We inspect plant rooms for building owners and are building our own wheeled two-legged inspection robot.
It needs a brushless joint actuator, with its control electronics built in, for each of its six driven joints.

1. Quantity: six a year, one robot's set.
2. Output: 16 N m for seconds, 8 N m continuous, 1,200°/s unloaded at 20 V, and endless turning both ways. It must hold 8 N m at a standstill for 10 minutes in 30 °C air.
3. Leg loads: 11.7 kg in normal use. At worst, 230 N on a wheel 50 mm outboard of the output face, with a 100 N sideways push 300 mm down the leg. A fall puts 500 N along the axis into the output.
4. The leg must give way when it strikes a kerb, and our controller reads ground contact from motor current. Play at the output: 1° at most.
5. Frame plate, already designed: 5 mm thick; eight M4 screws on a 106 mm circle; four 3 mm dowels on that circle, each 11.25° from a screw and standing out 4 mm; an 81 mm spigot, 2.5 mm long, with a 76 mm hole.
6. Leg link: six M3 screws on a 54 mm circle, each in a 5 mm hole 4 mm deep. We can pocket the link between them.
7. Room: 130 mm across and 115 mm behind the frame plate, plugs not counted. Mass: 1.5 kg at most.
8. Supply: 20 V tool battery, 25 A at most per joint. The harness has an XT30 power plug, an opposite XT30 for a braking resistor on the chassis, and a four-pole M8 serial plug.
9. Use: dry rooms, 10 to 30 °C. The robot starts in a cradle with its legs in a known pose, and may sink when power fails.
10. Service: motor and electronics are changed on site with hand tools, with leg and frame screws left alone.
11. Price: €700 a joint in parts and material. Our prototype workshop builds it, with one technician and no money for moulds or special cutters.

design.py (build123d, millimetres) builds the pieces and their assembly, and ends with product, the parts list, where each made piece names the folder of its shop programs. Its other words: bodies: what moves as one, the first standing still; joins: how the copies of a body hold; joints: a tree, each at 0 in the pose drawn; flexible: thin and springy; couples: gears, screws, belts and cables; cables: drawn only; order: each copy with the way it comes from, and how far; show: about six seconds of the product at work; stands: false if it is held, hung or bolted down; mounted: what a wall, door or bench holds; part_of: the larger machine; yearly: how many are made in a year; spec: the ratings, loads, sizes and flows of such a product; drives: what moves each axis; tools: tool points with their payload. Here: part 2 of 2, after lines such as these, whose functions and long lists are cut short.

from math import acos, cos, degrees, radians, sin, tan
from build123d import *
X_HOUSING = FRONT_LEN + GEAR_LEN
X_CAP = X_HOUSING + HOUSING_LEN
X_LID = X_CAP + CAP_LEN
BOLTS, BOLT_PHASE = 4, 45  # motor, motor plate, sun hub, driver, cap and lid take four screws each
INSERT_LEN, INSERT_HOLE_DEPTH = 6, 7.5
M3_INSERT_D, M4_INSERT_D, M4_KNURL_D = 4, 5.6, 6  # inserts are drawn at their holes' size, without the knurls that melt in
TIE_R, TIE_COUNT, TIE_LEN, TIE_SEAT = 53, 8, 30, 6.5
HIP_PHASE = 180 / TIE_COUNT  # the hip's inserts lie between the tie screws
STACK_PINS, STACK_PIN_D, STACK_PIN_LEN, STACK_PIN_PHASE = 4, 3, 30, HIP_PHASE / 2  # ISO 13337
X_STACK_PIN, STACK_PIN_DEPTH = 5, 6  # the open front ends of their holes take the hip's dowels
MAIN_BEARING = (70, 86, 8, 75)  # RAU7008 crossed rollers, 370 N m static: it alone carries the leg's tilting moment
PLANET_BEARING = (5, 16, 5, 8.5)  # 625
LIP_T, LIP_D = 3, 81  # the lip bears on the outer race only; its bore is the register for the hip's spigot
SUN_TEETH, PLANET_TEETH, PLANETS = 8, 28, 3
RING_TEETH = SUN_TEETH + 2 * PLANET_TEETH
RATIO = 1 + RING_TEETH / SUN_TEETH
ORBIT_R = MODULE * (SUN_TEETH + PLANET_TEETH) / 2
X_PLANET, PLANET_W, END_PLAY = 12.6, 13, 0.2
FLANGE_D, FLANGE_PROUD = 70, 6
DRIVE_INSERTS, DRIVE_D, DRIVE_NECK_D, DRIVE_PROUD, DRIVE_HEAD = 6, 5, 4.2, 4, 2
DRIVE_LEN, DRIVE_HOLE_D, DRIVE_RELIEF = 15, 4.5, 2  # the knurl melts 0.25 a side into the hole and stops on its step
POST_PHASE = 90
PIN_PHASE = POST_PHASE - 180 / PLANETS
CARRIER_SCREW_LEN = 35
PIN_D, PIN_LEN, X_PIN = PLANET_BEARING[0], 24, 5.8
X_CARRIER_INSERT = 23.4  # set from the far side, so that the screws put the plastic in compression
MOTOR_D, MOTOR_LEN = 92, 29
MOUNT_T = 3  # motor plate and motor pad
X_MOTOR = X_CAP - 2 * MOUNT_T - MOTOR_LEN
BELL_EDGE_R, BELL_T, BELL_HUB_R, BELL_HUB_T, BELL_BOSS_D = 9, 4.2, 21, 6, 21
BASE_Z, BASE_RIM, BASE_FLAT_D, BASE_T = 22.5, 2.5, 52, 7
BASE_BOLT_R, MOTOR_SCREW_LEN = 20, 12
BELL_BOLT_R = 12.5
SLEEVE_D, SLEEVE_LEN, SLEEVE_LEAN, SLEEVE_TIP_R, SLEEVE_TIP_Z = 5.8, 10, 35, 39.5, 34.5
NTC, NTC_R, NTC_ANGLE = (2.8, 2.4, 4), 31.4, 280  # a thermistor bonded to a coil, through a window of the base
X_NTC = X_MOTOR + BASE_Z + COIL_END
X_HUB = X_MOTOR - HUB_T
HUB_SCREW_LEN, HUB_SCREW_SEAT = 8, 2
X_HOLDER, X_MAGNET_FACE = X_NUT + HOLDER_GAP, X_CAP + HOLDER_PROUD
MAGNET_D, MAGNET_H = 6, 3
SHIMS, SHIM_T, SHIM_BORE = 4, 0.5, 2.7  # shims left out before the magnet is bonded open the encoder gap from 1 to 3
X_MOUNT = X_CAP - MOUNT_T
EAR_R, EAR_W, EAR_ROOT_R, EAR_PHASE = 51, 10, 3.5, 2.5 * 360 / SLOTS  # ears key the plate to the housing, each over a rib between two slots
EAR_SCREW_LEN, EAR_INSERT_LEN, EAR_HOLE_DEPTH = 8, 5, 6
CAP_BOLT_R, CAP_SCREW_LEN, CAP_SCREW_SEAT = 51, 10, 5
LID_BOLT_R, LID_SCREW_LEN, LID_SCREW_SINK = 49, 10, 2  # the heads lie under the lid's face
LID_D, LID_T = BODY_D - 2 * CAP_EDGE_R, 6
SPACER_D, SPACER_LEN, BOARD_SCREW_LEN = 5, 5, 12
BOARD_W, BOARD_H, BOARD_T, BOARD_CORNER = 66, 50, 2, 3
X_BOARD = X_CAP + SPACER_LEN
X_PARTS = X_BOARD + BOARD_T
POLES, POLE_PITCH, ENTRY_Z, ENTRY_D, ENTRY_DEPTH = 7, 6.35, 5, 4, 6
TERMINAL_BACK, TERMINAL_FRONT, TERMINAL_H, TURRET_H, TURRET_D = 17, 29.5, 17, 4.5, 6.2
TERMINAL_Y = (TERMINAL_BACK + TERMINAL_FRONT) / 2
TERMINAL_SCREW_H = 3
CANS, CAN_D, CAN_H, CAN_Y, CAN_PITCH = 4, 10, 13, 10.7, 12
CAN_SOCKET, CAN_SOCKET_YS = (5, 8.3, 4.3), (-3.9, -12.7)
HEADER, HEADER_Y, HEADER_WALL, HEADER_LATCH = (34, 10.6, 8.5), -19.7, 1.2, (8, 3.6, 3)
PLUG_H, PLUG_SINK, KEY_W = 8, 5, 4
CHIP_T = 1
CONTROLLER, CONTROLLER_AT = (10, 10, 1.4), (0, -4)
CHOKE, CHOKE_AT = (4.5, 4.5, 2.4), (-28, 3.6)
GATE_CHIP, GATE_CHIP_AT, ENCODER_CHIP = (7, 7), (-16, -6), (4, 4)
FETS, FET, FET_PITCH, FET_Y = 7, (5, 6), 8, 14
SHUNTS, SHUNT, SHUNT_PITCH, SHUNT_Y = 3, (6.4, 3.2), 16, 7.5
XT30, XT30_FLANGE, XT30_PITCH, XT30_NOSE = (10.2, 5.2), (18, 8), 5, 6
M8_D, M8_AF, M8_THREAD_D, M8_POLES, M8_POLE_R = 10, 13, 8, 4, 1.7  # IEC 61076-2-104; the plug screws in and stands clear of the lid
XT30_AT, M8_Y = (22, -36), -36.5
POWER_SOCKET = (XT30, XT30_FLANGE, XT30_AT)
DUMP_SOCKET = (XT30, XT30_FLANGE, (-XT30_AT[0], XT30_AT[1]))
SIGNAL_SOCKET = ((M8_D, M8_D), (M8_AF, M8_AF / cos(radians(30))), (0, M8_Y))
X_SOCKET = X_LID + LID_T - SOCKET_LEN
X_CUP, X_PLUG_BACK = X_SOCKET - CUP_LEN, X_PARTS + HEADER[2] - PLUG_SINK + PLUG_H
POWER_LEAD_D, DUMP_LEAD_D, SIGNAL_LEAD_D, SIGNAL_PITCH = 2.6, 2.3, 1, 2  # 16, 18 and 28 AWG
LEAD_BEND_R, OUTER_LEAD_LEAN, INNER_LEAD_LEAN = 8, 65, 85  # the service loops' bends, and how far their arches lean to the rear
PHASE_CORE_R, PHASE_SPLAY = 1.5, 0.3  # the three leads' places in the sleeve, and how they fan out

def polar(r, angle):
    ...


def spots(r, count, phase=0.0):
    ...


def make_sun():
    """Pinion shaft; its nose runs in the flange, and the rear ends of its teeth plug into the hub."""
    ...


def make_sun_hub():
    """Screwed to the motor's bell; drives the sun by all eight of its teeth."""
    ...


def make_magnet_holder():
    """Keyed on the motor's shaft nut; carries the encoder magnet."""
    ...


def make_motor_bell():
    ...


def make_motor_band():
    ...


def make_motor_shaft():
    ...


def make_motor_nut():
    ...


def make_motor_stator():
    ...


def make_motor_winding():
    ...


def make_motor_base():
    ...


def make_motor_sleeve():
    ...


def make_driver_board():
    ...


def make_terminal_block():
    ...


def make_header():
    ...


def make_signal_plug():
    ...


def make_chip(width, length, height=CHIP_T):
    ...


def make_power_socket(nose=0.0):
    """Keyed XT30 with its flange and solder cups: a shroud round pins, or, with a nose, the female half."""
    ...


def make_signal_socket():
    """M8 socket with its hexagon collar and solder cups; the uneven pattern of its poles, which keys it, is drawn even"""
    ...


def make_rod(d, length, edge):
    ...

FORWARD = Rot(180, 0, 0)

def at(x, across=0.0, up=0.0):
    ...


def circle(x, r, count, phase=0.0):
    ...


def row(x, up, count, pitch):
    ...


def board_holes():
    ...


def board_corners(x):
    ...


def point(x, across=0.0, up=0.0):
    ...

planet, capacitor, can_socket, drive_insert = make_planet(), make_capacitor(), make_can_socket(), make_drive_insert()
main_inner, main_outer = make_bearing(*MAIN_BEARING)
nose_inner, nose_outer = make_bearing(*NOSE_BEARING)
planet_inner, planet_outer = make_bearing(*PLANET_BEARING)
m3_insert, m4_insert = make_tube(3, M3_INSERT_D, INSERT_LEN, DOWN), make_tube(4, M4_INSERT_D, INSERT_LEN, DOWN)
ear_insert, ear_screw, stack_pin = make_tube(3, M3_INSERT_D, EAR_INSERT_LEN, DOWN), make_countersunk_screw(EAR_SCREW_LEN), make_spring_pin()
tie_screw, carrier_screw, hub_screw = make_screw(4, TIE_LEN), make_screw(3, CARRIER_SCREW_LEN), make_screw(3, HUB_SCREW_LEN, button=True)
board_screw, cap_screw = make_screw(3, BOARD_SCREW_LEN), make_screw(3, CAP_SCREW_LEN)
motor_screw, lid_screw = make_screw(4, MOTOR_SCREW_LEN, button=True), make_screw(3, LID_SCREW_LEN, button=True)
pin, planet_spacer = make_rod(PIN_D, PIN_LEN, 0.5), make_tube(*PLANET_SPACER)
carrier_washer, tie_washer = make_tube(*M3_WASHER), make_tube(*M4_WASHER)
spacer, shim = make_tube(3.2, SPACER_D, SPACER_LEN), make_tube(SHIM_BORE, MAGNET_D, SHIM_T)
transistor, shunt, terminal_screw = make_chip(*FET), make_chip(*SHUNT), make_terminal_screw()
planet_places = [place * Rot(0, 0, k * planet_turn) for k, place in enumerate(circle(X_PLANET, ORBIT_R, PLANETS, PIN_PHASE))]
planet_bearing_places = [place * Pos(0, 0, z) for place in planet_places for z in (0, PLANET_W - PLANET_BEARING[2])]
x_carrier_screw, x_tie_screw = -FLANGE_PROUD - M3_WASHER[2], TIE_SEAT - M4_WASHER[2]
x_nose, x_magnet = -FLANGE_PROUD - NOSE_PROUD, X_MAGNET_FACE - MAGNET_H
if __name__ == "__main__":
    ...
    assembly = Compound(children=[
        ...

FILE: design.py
        at(-FLANGE_PROUD) * make_sun(),  # Sun gear-1
        at(X_HUB) * make_sun_hub(),  # Sun hub-1
        *[place * planet for place in planet_places],  # Planet gear
        at(X_HOLDER) * make_magnet_holder(),  # Magnet holder-1
        at(X_MOTOR) * make_motor_base(),  # Motor base-1
        at(X_MOTOR) * make_motor_stator(),  # Motor stator-1
        at(X_MOTOR) * make_motor_winding(),  # Motor winding-1
        at(X_MOTOR) * make_motor_sleeve(),  # Motor lead sleeve-1
        at(X_MOTOR) * make_motor_bell(),  # Motor bell-1
        at(X_MOTOR) * make_motor_band(),  # Motor rotor-1
        at(X_MOTOR) * make_motor_shaft(),  # Motor shaft-1
        at(X_MOTOR) * make_motor_nut(),  # Motor shaft nut-1
        at(X_NTC) * Rot(0, 0, NTC_ANGLE) * Pos(NTC_R, 0, 0) * make_chip(*NTC),  # Motor thermistor-1
        at(X_BOARD) * make_driver_board(),  # Driver board-1
        at(X_PARTS) * make_terminal_block(),  # Driver terminal block-1
        *[place * terminal_screw for place in row(X_PARTS + TERMINAL_H - TERMINAL_SCREW_H, TERMINAL_Y, POLES, POLE_PITCH)],  # Driver terminal screw
        *[place * capacitor for place in row(X_PARTS, CAN_Y, CANS, CAN_PITCH)],  # Driver capacitor
        *[at(X_PARTS, -BOARD_W / 2, y) * can_socket for y in CAN_SOCKET_YS],  # Driver CAN socket
        at(X_PARTS, 0, HEADER_Y) * make_header(),  # Driver header-1
        at(X_PARTS, *CONTROLLER_AT) * make_chip(*CONTROLLER),  # Driver controller chip-1
        at(X_PARTS, *CHOKE_AT) * make_chip(*CHOKE),  # Driver choke-1
        at(X_BOARD - CHIP_T) * make_chip(*ENCODER_CHIP),  # Driver encoder chip-1
        at(X_BOARD - CHIP_T, *GATE_CHIP_AT) * make_chip(*GATE_CHIP),  # Driver gate chip-1
        *[place * transistor for place in row(X_BOARD - CHIP_T, FET_Y, FETS, FET_PITCH)],  # Driver transistor
        *[place * shunt for place in row(X_BOARD - CHIP_T, SHUNT_Y, SHUNTS, SHUNT_PITCH)],  # Driver shunt
        at(X_PLUG_BACK - PLUG_H, 0, HEADER_Y) * make_signal_plug(),  # Signal plug-1
        at(X_SOCKET, *POWER_SOCKET[2]) * make_power_socket(),  # Power socket-1
        at(X_SOCKET, *DUMP_SOCKET[2]) * make_power_socket(nose=XT30_NOSE),  # Dump resistor socket-1
        at(X_SOCKET, *SIGNAL_SOCKET[2]) * make_signal_socket(),  # Signal socket-1
        at(x_magnet) * make_rod(MAGNET_D, MAGNET_H, 0.15),  # Encoder magnet-1
        *[at(x_magnet - (SHIMS - k) * SHIM_T) * shim for k in range(SHIMS)],  # Magnet shim
        at(LIP_T) * main_inner,  # Output bearing inner ring-1
        at(LIP_T) * main_outer,  # Output bearing outer ring-1
        at(x_nose) * nose_inner,  # Nose bearing inner ring-1
        at(x_nose) * nose_outer,  # Nose bearing outer ring-1
        *[place * planet_inner for place in planet_bearing_places],  # Planet bearing inner ring
        *[place * planet_outer for place in planet_bearing_places],  # Planet bearing outer ring
        *[place * pin for place in circle(X_PIN, ORBIT_R, PLANETS, PIN_PHASE)],  # Planet pin
        *[place * planet_spacer for place in circle(X_PLANET + PLANET_BEARING[2], ORBIT_R, PLANETS, PIN_PHASE)],  # Planet spacer
        *[place * stack_pin for place in circle(X_STACK_PIN, TIE_R, STACK_PINS, STACK_PIN_PHASE)],  # Stack pin
        *[place * FORWARD * drive_insert for place in circle(-FLANGE_PROUD - DRIVE_PROUD, ORBIT_R, DRIVE_INSERTS)],  # Flange insert
        *[place * FORWARD * m4_insert for place in circle(0, TIE_R, TIE_COUNT, HIP_PHASE)],  # Hip insert
        *[place * FORWARD * m4_insert for place in circle(X_HOUSING, TIE_R, TIE_COUNT)],  # Tie insert
        *[place * m3_insert for place in circle(X_CARRIER_INSERT + INSERT_LEN, ORBIT_R, PLANETS, POST_PHASE)],  # Carrier insert
        *[place * ear_insert for place in circle(X_MOUNT, EAR_R, BOLTS, EAR_PHASE)],  # Plate insert
        *[place * m3_insert for place in circle(X_CAP, CAP_BOLT_R, BOLTS, BOLT_PHASE)],  # Cap insert
        *[place * m3_insert for place in circle(X_LID, LID_BOLT_R, BOLTS)],  # Lid insert
        *[place * spacer for place in board_corners(X_CAP)],  # Board spacer
        *[place * carrier_washer for place in circle(x_carrier_screw, ORBIT_R, PLANETS, POST_PHASE)],  # Carrier washer
        *[place * FORWARD * carrier_screw for place in circle(x_carrier_screw, ORBIT_R, PLANETS, POST_PHASE)],  # Carrier screw
        *[place * tie_washer for place in circle(x_tie_screw, TIE_R, TIE_COUNT)],  # Tie washer
        *[place * FORWARD * tie_screw for place in circle(x_tie_screw, TIE_R, TIE_COUNT)],  # Tie screw
        *[place * FORWARD * hub_screw for place in circle(X_HUB + HUB_SCREW_SEAT, BELL_BOLT_R, BOLTS, BOLT_PHASE)],  # Hub screw
        *[place * ear_screw for place in circle(X_CAP, EAR_R, BOLTS, EAR_PHASE)],  # Plate screw
        *[place * motor_screw for place in circle(X_CAP, BASE_BOLT_R, BOLTS, BOLT_PHASE)],  # Motor screw
        *[place * board_screw for place in board_corners(X_PARTS)],  # Board screw
        *[place * cap_screw for place in circle(X_CAP + CAP_SCREW_SEAT, CAP_BOLT_R, BOLTS, BOLT_PHASE)],  # Cap screw
        *[place * lid_screw for place in circle(X_LID + LID_T - LID_SCREW_SINK, LID_BOLT_R, BOLTS)],  # Lid screw
    ])


# ---------------------------------------------------------------- the product
def copies(name, count):
    return [f"{name}-{k + 1}" for k in range(count)]


def rings(name, *numbers):
    return [f"{name} {ring} ring-{k}" for k in numbers for ring in ("inner", "outer")]


def tapped(d, pitch, r, z0, z1):
    return [{"male": False, "d": d, "pitch": pitch, "from": [*p, z0], "to": [*p, z1]} for p in spots(r, BOLTS, BOLT_PHASE)]


def insert_thread(d, pitch, length):
    return [{"male": False, "d": d, "pitch": pitch, "from": [0, 0, 0], "to": [0, 0, -length]}]


def put(names, way, travel):
    return {"put": names, "from": way, "travel": travel}


def pole(k, depth=0.0):
    """Where a lead enters the terminal block; poles count from the middle."""
    return point(X_PARTS + ENTRY_Z, k * POLE_PITCH, TERMINAL_FRONT - depth)


def phase_lead(k):
    """From the motor's sleeve, over an arch, down into the terminal; the outer two splay to their poles."""
    ahead, rise = polar(1, SLEEVE_LEAN)
    across, out = polar(PHASE_CORE_R, 90 - 120 * k)
    x, up, splay = X_MOTOR + SLEEVE_TIP_Z - out * rise, SLEEVE_TIP_R + out * ahead, k * PHASE_SPLAY
    bend = (X_PARTS + ENTRY_Z - x) / (1 + rise)
    crown = up + bend * (1 - ahead)
    return {"d": POWER_LEAD_D, "finish": "black rubber", "through": [
        ["frame", point(x, across, up), [ahead, splay, rise]],
        ["frame", point(x + bend * rise, k * POLE_PITCH / 2 - splay, crown), [1, splay, 0]],
        ["frame", point(X_PARTS + ENTRY_Z, k * POLE_PITCH - 2 * splay, crown - bend), [0, splay * 0.7, -1]],
        ["frame", pole(k, ENTRY_DEPTH), DOWNWARD]]}


def socket_lead(k, socket, d, colour):
    """A service loop: out of the terminal, over an arch that leans to the rear, down behind the driver, and round into a solder cup."""
    side, r, outer = (1 if k > 0 else -1), LEAD_BEND_R, abs(k) == POLES // 2
    x, across, up = X_PARTS + ENTRY_Z, abs(k) * POLE_PITCH, TERMINAL_FRONT
    out, back = polar(1, OUTER_LEAD_LEAN if outer else INNER_LEAD_LEAN)
    way = [(x, across, up - ENTRY_DEPTH, UPWARD), (x, across, up, UPWARD), (x + r * back, across + r * out, up + r, [back, out, 0])]
    if outer:
        way += [(x + 2 * r * back, across + 2 * r * out, up, DOWNWARD)]
    else:
        way += [(x + r * (back + 1 - out), across + r * (out + back), up + r, [0, 1, 0]), (x + r * (back + 1 - out), across + r * (out + back + 1), up, DOWNWARD)]
    cup, low = abs(socket[2][0]) + (-1 if outer else 1) * XT30_PITCH / 2, socket[2][1]
    way += [(X_CUP - 1, way[-1][1], 0, [-0.4, 0, -1]), (X_CUP - r, cup, low + r, DOWNWARD), (X_CUP, cup, low, REAR)]
    return {"d": d, "finish": f"{colour} rubber", "through": [["frame", point(a, side * b, c), [h[0], side * h[1], h[2]]] for a, b, c, h in way]}


def signal_lead(k, colour):
    """From the header's plug, in an S that gives slack, to the signal socket."""
    cup, up = spots(M8_POLE_R, M8_POLES, BOLT_PHASE)[(1, 2, 3, 0)[k]]
    across, x, r = (k - 1.5) * SIGNAL_PITCH, X_PLUG_BACK, (HEADER_Y - M8_Y - up) / 4
    way = [(x, across, 0, REAR), (x + r, across, 1, DOWNWARD), (x, across, 2, FRONT), (x - r, (across + cup) / 2, 3, [0, (cup - across) / (2 * r), -1]),
           (x, cup, 4, REAR), (X_CUP, cup, 4, REAR)]
    return {"d": SIGNAL_LEAD_D, "finish": f"{colour} plastic", "through": [["frame", point(a, b, HEADER_Y - n * r), heading] for a, b, n, heading in way]}


def thermistor_lead(k):
    """Through the plate's lower vent, past the driver's edge, and round into the header's plug."""
    (across, up), spread = polar(NTC_R, NTC_ANGLE), (k - 0.5) * SIGNAL_LEAD_D
    pin, r = (k + 3.5) * SIGNAL_PITCH, 3.5 * SIGNAL_LEAD_D
    way = [(X_NTC + NTC[2], across + spread, up, REAR), (X_CAP, across + spread, up, REAR), (X_PLUG_BACK, pin, HEADER_Y - 2 * r, REAR),
           (X_PLUG_BACK + r, pin, HEADER_Y - r, UPWARD), (X_PLUG_BACK, pin, HEADER_Y, FRONT)]
    return {"d": SIGNAL_LEAD_D, "finish": "white plastic", "through": [["frame", point(*place), heading] for *place, heading in way]}


FRONT, REAR, UPWARD, DOWNWARD = [-1, 0, 0], [1, 0, 0], [0, 0, 1], [0, 0, -1]
TURQUOISE, CHARCOAL, GREY, GOLD = "#3eced9 plastic", "#4a4944 plastic", "#8c8b85 plastic", "#c89a48 paint"
MOTOR = "outrunner motor 8308, 90 rpm/V, 22 A, 24 V"
DRIVER = "ODrive S1 motor driver 12 to 48 V, 40 A, with magnetic encoder"
MOTOR_FIXED = ["Motor base-1", "Motor stator-1", "Motor winding-1", "Motor lead sleeve-1"]
MOTOR_TURNING = ["Motor bell-1", "Motor rotor-1", "Motor shaft-1", "Motor shaft nut-1"]
DRIVER_PARTS = ["Driver board-1", "Driver terminal block-1", "Driver header-1", "Driver controller chip-1", "Driver choke-1", "Driver encoder chip-1",
                "Driver gate chip-1", *copies("Driver capacitor", CANS), *copies("Driver CAN socket", 2), *copies("Driver transistor", FETS), *copies("Driver shunt", SHUNTS),
                *copies("Driver terminal screw", POLES)]
SOCKET_COPIES = ["Power socket-1", "Dump resistor socket-1", "Signal socket-1"]
PLANET_NUMBERS = range(1, PLANETS + 1)
OUTPUT_BEARING = "crossed roller bearing RAU7008, 70 x 86 x 8, one-piece rings"
GREASE = "plastic-safe PTFE grease, NLGI 2, 4 g"  # on all teeth and in the hub's spline, at assembly and every 200 hours
PEAK_TORQUE = 16  # N m: 2.0 at 22 A, times 9, times an efficiency of 0.9 with greased teeth
LEG_LOAD, WHEEL_OUTBOARD, SIDE_PUSH, LEG_LEN = 230, 50, 100, 300  # N and mm: the laden robot on one leg, and a push on its wheel

product = {
    "name": "Brushless robot joint actuator",
    "yearly": 6,  # one biped's joints
    "part_of": "wheeled biped robot",
    "stands": False,
    "mounted": ["Front ring-1"],
    "pieces": {
        "Motor housing": {"folder": "motor_housing", "material": "ASA", "finish": CHARCOAL},
        "Front ring": {"folder": "front_ring", "material": "PETG", "finish": TURQUOISE},
        "Bearing retainer": {"folder": "retainer", "material": "stainless spring steel 301", "finish": "stainless steel", "flexible": True},
        "Ring gear": {"folder": "ring_gear", "material": "PA12", "finish": TURQUOISE},
        "Motor plate": {"folder": "motor_plate", "material": "aluminium 6061-T6", "finish": "aluminium",
                        "threads": [{"male": False, "d": 3, "pitch": 0.5, "from": [*p, MOUNT_T], "to": [*p, 0]} for p in board_holes()]},
        "Motor pad": {"folder": "motor_pad", "material": "aluminium 6061-T6", "finish": "aluminium"},
        "Cap": {"folder": "cap", "material": "PETG", "finish": GREY},
        "Lid": {"folder": "lid", "material": "acrylic", "finish": GREY},
        "Output flange": {"folder": "output_flange", "material": "PETG", "finish": TURQUOISE},
        "Carrier": {"folder": "carrier", "material": "ASA", "finish": CHARCOAL},  # it faces the warm bell
        # A print bears neither the peak torque in so small a sun nor a bearing's press in the planets, so both are cut from bar
        "Sun gear": {"folder": "sun", "material": "steel C45", "finish": "steel"},
        "Planet gear": {"folder": "planet", "material": "acetal (POM)", "finish": "#e6e3da plastic"},
        "Sun hub": {"folder": "sun_hub", "material": "aluminium 6061-T6", "finish": "aluminium"},
        "Magnet holder": {"folder": "magnet_holder", "material": "ASA", "finish": "#c4c1b8 plastic"},
        # The motor is one bought unit of 336 g; the share of each part is an estimate.
        "Motor base": {"bought": MOTOR, "material": "aluminium 6061-T6", "finish": GOLD, "grams": 52, "threads": tapped(4, 0.7, BASE_BOLT_R, MOTOR_LEN, MOTOR_LEN - BASE_T)},
        "Motor stator": {"bought": MOTOR, "material": "electrical steel M270-35A", "finish": "#4f7a45 paint", "grams": 98},
        "Motor winding": {"bought": MOTOR, "material": "copper", "finish": "copper", "grams": 62},
        "Motor lead sleeve": {"bought": MOTOR, "material": "PVC", "finish": "black plastic", "grams": 1},
        "Motor bell": {"bought": MOTOR, "material": "aluminium 6061-T6", "finish": GOLD, "grams": 36, "threads": tapped(3, 0.5, BELL_BOLT_R, 0, BELL_HUB_T)},
        "Motor rotor": {"bought": MOTOR, "material": "mild steel S235", "finish": "#2b2b29 paint", "grams": 68},
        "Motor shaft": {"bought": MOTOR, "material": "stainless steel 420", "finish": "stainless steel", "grams": 17},
        "Motor shaft nut": {"bought": MOTOR, "material": "steel C45", "finish": "blackened steel", "grams": 2},
        "Motor thermistor": {"bought": "NTC thermistor 10 kohm, epoxy-coated, with leads", "finish": "black plastic", "grams": 0.06},
        "Driver board": {"bought": DRIVER, "material": "FR4", "finish": "#dec997 plastic", "grams": 20},
        "Driver terminal block": {"bought": DRIVER, "material": "PA6", "finish": "#4d9c4f plastic", "grams": 20},
        "Driver terminal screw": {"bought": DRIVER, "finish": "zinc steel", "grams": 0.3},
        "Driver capacitor": {"bought": DRIVER, "finish": "aluminium", "grams": 1.8},
        "Driver CAN socket": {"bought": DRIVER, "finish": "#ddd6c2 plastic", "grams": 0.3},
        "Driver header": {"bought": DRIVER, "finish": "#111032 plastic", "grams": 3},
        "Driver controller chip": {"bought": DRIVER, "finish": "black plastic", "grams": 0.4},
        "Driver choke": {"bought": DRIVER, "finish": "dark grey plastic", "grams": 0.4},
        "Driver encoder chip": {"bought": DRIVER, "finish": "black plastic", "grams": 0.1},
        "Driver gate chip": {"bought": DRIVER, "finish": "black plastic", "grams": 0.2},
        "Driver transistor": {"bought": DRIVER, "finish": "dark grey plastic", "grams": 0.1},
        "Driver shunt": {"bought": DRIVER, "finish": "copper", "grams": 0.1},
        "Signal plug": {"bought": "JST PUD crimp plug, 30 poles, keyed", "material": "PA6", "finish": "white plastic", "grams": 1.5},
        "Power socket": {"bought": "XT30 male panel connector with flange, 15 A, 30 A peak", "material": "PA6", "finish": "yellow plastic", "grams": 1.2},
        "Dump resistor socket": {"bought": "XT30 female panel connector with flange, 15 A, 30 A peak", "material": "PA6", "finish": "yellow plastic", "grams": 1.2},
        "Signal socket": {"bought": "M8 female panel connector, 4 poles, keyed, 3 A", "material": "brass C360", "finish": "chrome", "grams": 4},
        "Encoder magnet": {"bought": f"MAGNET {MAGNET_D}x{MAGNET_H}"},  # magnetised across its diameter
        "Magnet shim": {"bought": "NYLON M2.5"},
        "Output bearing inner ring": {"bought": OUTPUT_BEARING, "material": "bearing steel 100Cr6", "finish": "steel", "grams": 40},
        "Output bearing outer ring": {"bought": OUTPUT_BEARING, "material": "bearing steel 100Cr6", "finish": "steel", "grams": 64},
        "Nose bearing inner ring": {"bought": "BEARING 608", "grams": 3.5},
        "Nose bearing outer ring": {"bought": "BEARING 608", "grams": 8.5},
        "Planet bearing inner ring": {"bought": "BEARING 625", "grams": 1.4},
        "Planet bearing outer ring": {"bought": "BEARING 625", "grams": 3.4},
        "Planet pin": {"bought": f"dowel pin ISO 2338, {PIN_D} h8 x {PIN_LEN}", "material": "steel C45", "finish": "steel", "grams": 3.7},  # the bearings slide on it
        "Planet spacer": {"bought": "steel spacer M5, 10 across, 3 long", "material": "free-cutting steel 11SMnPb30", "finish": "zinc steel", "grams": 1.3},
        "Stack pin": {"bought": f"light-duty slotted spring pin ISO 13337, {STACK_PIN_D} x {STACK_PIN_LEN}", "material": "spring steel", "finish": "blackened steel", "grams": 0.6},
        "Flange insert": {"bought": f"knurled brass heat-set insert M3 x {DRIVE_LEN}, {DRIVE_D} over the knurl, for a {DRIVE_HOLE_D} hole", "material": "brass C360",
                          "finish": "brass", "grams": 1.3, "threads": insert_thread(3, 0.5, DRIVE_LEN)},
        **{name: {"bought": f"knurled brass heat-set insert M4 x {INSERT_LEN}, {M4_KNURL_D} over the knurl, for a {M4_INSERT_D} hole", "material": "brass C360",
                  "finish": "brass", "grams": 0.7, "threads": insert_thread(4, 0.7, INSERT_LEN)} for name in ("Hip insert", "Tie insert")},
        **{name: {"bought": f"INSERT M3x{INSERT_LEN}"} for name in ("Carrier insert", "Cap insert", "Lid insert")},
        "Plate insert": {"bought": f"INSERT M3x{EAR_INSERT_LEN}"},
        "Board spacer": {"bought": "nylon spacer M3 x 5, 5 across", "material": "PA6", "finish": CHARCOAL, "grams": 0.1},
        "Carrier washer": {"bought": "ISO7089 M3", "finish": "stainless steel"},  # it fills the gap under the screw's head
        "Tie washer": {"bought": "ISO7089 M4", "finish": "stainless steel"},
        "Carrier screw": {"bought": f"ISO4762 M3x{CARRIER_SCREW_LEN}", "finish": "stainless steel"},  # 0.25 N m: 14 MPa under the washer
        "Tie screw": {"bought": f"ISO4762 M4x{TIE_LEN}", "finish": "stainless steel"},  # 0.45 N m: 12 MPa under the washer
        "Hub screw": {"bought": f"ISO7380 M3x{HUB_SCREW_LEN}", "finish": "stainless steel"},
        "Plate screw": {"bought": f"ISO10642 M3x{EAR_SCREW_LEN}", "finish": "stainless steel"},
        "Motor screw": {"bought": f"ISO7380 M4x{MOTOR_SCREW_LEN}", "finish": "stainless steel"},
        "Board screw": {"bought": f"ISO4762 M3x{BOARD_SCREW_LEN}", "finish": "stainless steel"},
        "Cap screw": {"bought": f"ISO4762 M3x{CAP_SCREW_LEN}", "finish": "stainless steel"},
        "Lid screw": {"bought": f"ISO7380 M3x{LID_SCREW_LEN}", "finish": "stainless steel"},
    },
    "bodies": {
        "frame": ["Motor housing-1"],
        "output": ["Output flange-1", "Carrier-1", "Output bearing inner ring-1", "Nose bearing outer ring-1",
                   *copies("Planet pin", PLANETS), *copies("Planet spacer", PLANETS), *copies("Planet bearing inner ring", 2 * PLANETS), *copies("Flange insert", DRIVE_INSERTS),
                   *copies("Carrier insert", PLANETS), *copies("Carrier washer", PLANETS), *copies("Carrier screw", PLANETS)],
        "rotor": [*MOTOR_TURNING, "Sun gear-1", "Sun hub-1", *copies("Hub screw", BOLTS), "Nose bearing inner ring-1",
                  "Magnet holder-1", "Encoder magnet-1", *copies("Magnet shim", SHIMS)],
        **{f"planet {k}": [f"Planet gear-{k}", f"Planet bearing outer ring-{2 * k - 1}", f"Planet bearing outer ring-{2 * k}"] for k in PLANET_NUMBERS},
    },
    "joins": [
        # Warm plastic grows away from an outer race, which is bonded with toughened epoxy, and into an inner one, which is pressed.
        ["Output bearing outer ring-1", "Front ring-1", "glue"], ["Output bearing inner ring-1", "Output flange-1", "press"],
        ["Nose bearing outer ring-1", "Output flange-1", "glue"], ["Nose bearing inner ring-1", "Sun gear-1", "glue"],
        ["Motor thermistor-1", "Motor winding-1", "glue"],
        ["Magnet holder-1", "Motor shaft nut-1", "glue"], ["Encoder magnet-1", "Magnet holder-1", "glue"],
        ["Signal plug-1", "Driver header-1", "press"],  # it is held by its contacts and a latch
        *[[pin, host, "press"] for pin in copies("Stack pin", STACK_PINS) for host in ("Ring gear-1", "Front ring-1", "Motor housing-1")],
        *[[f"Planet bearing outer ring-{2 * k - j}", f"Planet gear-{k}", "press"] for k in PLANET_NUMBERS for j in (0, 1)],
        *[[pin, "Output flange-1", "press"] for pin in copies("Planet pin", PLANETS)],
        # The inserts are melted in with a hot tip, not pressed cold
        *[[copy, host, "press"] for name, count, host in (
            ("Flange insert", DRIVE_INSERTS, "Output flange-1"), ("Carrier insert", PLANETS, "Carrier-1"),
            ("Hip insert", TIE_COUNT, "Front ring-1"), ("Tie insert", TIE_COUNT, "Motor housing-1"), ("Plate insert", BOLTS, "Motor housing-1"),
            ("Cap insert", BOLTS, "Motor housing-1"), ("Lid insert", BOLTS, "Cap-1")) for copy in copies(name, count)],
    ],
    "joints": [
        {"name": "output", "type": "hinge", "on": "frame", "moves": "output", "at": point(LIP_T + MAIN_BEARING[2] / 2), "axis": REAR},
        {"name": "rotor", "type": "hinge", "on": "frame", "moves": "rotor", "at": point(X_MOTOR + BASE_Z), "axis": REAR},
        *[{"name": f"planet {k}", "type": "hinge", "on": "output", "moves": f"planet {k}", "axis": REAR,
           "at": point(X_PLANET + PLANET_W / 2, *polar(ORBIT_R, PIN_PHASE + (k - 1) * 360 / PLANETS))} for k in PLANET_NUMBERS],
    ],
    "couples": [
        {"follows": "rotor", "drive": "output", "ratio": RATIO, "between": ["Sun gear-1", "Planet gear-1"]},
        *[{"follows": f"planet {k}", "drive": "output", "ratio": -RING_TEETH / PLANET_TEETH, "between": [f"Planet gear-{k}", "Ring gear-1"]} for k in PLANET_NUMBERS],
    ],
    # The peak is for seconds, and the speed without load. Rated torque, at 11 A, loses 20 W: the turning bell fans that away, and at a
    # standstill motor and plate (230 J/K, 4 K/W) bear it for 15 minutes, after which the thermistor eases the current back by a sixth.
    "drives": [{"joint": "output", "by": ["Motor stator-1", "Motor rotor-1"], "rated": PEAK_TORQUE / 2, "peak": PEAK_TORQUE, "speed": 1200}],
    # One leg's half of the 11 kg robot and its 12.4 kg load, on a drive pin. Rated torque holds it to 70 mm ahead of the axis or behind.
    "tools": [{"on": "Output flange-1", "at": point(-FLANGE_PROUD, ORBIT_R), "payload_kg": 11.7}],
    # Electrics
    #   20 V rail, 11 A rated and 22 A peak: 6 Ah tool battery with its protection, 20 A slow fuse and latching cut-off (the stop, which
    #     drops this rail), all on the robot and not drawn -> male XT30 -> two 16 AWG silicone leads -> terminals DC+ and DC- of the driver (40 A).
    #   Motor, 22 A: terminals A, B, C -> the motor's three 16 AWG leads.
    #   Dump resistor, 2 ohm, 10 A in pulses, on the robot's chassis: terminals R+ and R- -> two 18 AWG leads -> female XT30,
    #     which the battery's plug can't enter.
    #   Serial link, 3.3 V, 10 mA: header -> four 28 AWG leads (TX, RX, ground, logic supply) -> M8 socket; a timeout idles the drive.
    #   Motor thermistor, 3.3 V, 0.3 mA: two 28 AWG leads -> the header's thermistor input. The driver lowers the current from 80 C in the
    #     winding and cuts it at 90, so that the ASA round the motor stays under 80.
    #   5 V and 3.3 V rails, 0.2 A: made on the driver; they feed its controller and the encoder chip, which needs no cable.
    #   The joint has no brake and no fan, and no cable crosses it.
    "cables": [
        *[phase_lead(k) for k in (-1, 0, 1)],
        socket_lead(2, POWER_SOCKET, POWER_LEAD_D, "black"), socket_lead(3, POWER_SOCKET, POWER_LEAD_D, "red"),
        socket_lead(-2, DUMP_SOCKET, DUMP_LEAD_D, "white"), socket_lead(-3, DUMP_SOCKET, DUMP_LEAD_D, "white"),
        *[thermistor_lead(k) for k in (0, 1)],
        *[signal_lead(k, colour) for k, colour in enumerate(("red", "yellow", "blue", "black"))],
    ],
    "order": [
        {"put": ["Motor housing-1"]},
        put(copies("Tie insert", TIE_COUNT), FRONT, 12),
        put(copies("Plate insert", BOLTS) + copies("Cap insert", BOLTS), REAR, 12),
        {"group": "flange", "steps": [
            {"put": ["Output flange-1"]}, put(copies("Flange insert", DRIVE_INSERTS), FRONT, 15), put(rings("Nose bearing", 1), FRONT, 12),
            put(copies("Planet pin", PLANETS), REAR, 12)]},
        *[{"group": f"planet {k}", "steps": [  # pressed together on a dummy pin, which centres the spacer
            {"put": [f"Planet gear-{k}"]}, put(rings("Planet bearing", 2 * k - 1), FRONT, 8), put([f"Planet spacer-{k}"], REAR, 12),
            put(rings("Planet bearing", 2 * k), REAR, 8)]} for k in PLANET_NUMBERS],
        {"group": "carrier", "steps": [{"put": ["Carrier-1"]}, put(copies("Carrier insert", PLANETS), REAR, 12)]},
        {"group": "ring", "steps": [{"put": ["Ring gear-1"]}, put(copies("Stack pin", STACK_PINS), REAR, 30)]},
        *[{"group": f"{kind} screw {k}", "steps": [{"put": [f"{kind} screw-{k}"]}, put([f"{kind} washer-{k}"], REAR, 38)]}
          for kind, count in (("Carrier", PLANETS), ("Tie", TIE_COUNT)) for k in range(1, count + 1)],

        {"group": "gearbox", "steps": [
            {"put": ["Front ring-1"]}, put(copies("Hip insert", TIE_COUNT), FRONT, 10), put(rings("Output bearing", 1), REAR, 20),
            put(["Bearing retainer-1"], REAR, 10), put(["@flange"], FRONT, 35), put(["Sun gear-1"], REAR, 40),
            *[put([f"@planet {k}"], REAR, 20) for k in PLANET_NUMBERS],  # all teeth take their GREASE here, before the carrier's plate shuts them in
            put(["@carrier"], REAR, 25), *[put([f"@Carrier screw {k}"], FRONT, 42) for k in PLANET_NUMBERS], put(["@ring"], REAR, 28)]},
        put(["@gearbox"], FRONT, 12),
        *[put([f"@Tie screw {k}"], FRONT, 50) for k in range(1, TIE_COUNT + 1)],
        {"group": "motor", "steps": [
            {"put": MOTOR_FIXED + MOTOR_TURNING}, put(["Sun hub-1"], FRONT, 12), put(copies("Hub screw", BOLTS), FRONT, 15),
            put(["Magnet holder-1"], REAR, 10), *[put([shim], REAR, 10) for shim in copies("Magnet shim", SHIMS)], put(["Encoder magnet-1"], REAR, 10),
            put(["Motor thermistor-1"], REAR, 10), put(["Motor pad-1"], REAR, 12), put(["Motor plate-1"], REAR, 12), put(copies("Motor screw", BOLTS), REAR, 18)]},
        put(["@motor"], REAR, 50),  # the greased hub finds the sun's teeth as the flange is turned
        put(copies("Plate screw", BOLTS), REAR, 14),
        put(copies("Board spacer", BOLTS), REAR, 10),
        put(DRIVER_PARTS, REAR, 20),
        put(copies("Board screw", BOLTS), REAR, 30),
        put(["Signal plug-1"], REAR, 30),  # all leads are connected now, in the open; the sockets hang on them over the driver's middle
        {"group": "cap", "steps": [{"put": ["Cap-1"]}, put(copies("Lid insert", BOLTS), REAR, 10)]},
        put(["@cap"], REAR, 35),
        put(copies("Cap screw", BOLTS), REAR, 45),
        put(SOCKET_COPIES, REAR, 10),
        put(["Lid-1"], REAR, 12),
        put(copies("Lid screw", BOLTS), REAR, 16),
    ],
    "show": [{"move": {"output": 90}, "seconds": 1.2}, {"move": {"output": -90}, "seconds": 1.8}, {"move": {"output": 360}, "seconds": 3}],
    "spec": {"grams": 1100,
             "volts": 20, "watts": 440,  # at the peak
             "mates": [["Output flange-1", f"PCD {2 * ORBIT_R:g}"], ["Front ring-1", f"PCD {2 * TIE_R}"]],
             "loads": [{"joint": "output", "newton_metres": PEAK_TORQUE},
                       {"on": "Output flange-1", "newtons": LEG_LOAD, "way": DOWNWARD, "at": point(-FLANGE_PROUD - WHEEL_OUTBOARD)},
                       {"on": "Output flange-1", "newtons": SIDE_PUSH, "way": REAR, "at": point(-FLANGE_PROUD, 0, -LEG_LEN)},
                       {"on": "Output flange-1", "newtons": 500, "way": REAR, "at": point(-FLANGE_PROUD)}]},  # a fall on its side
}
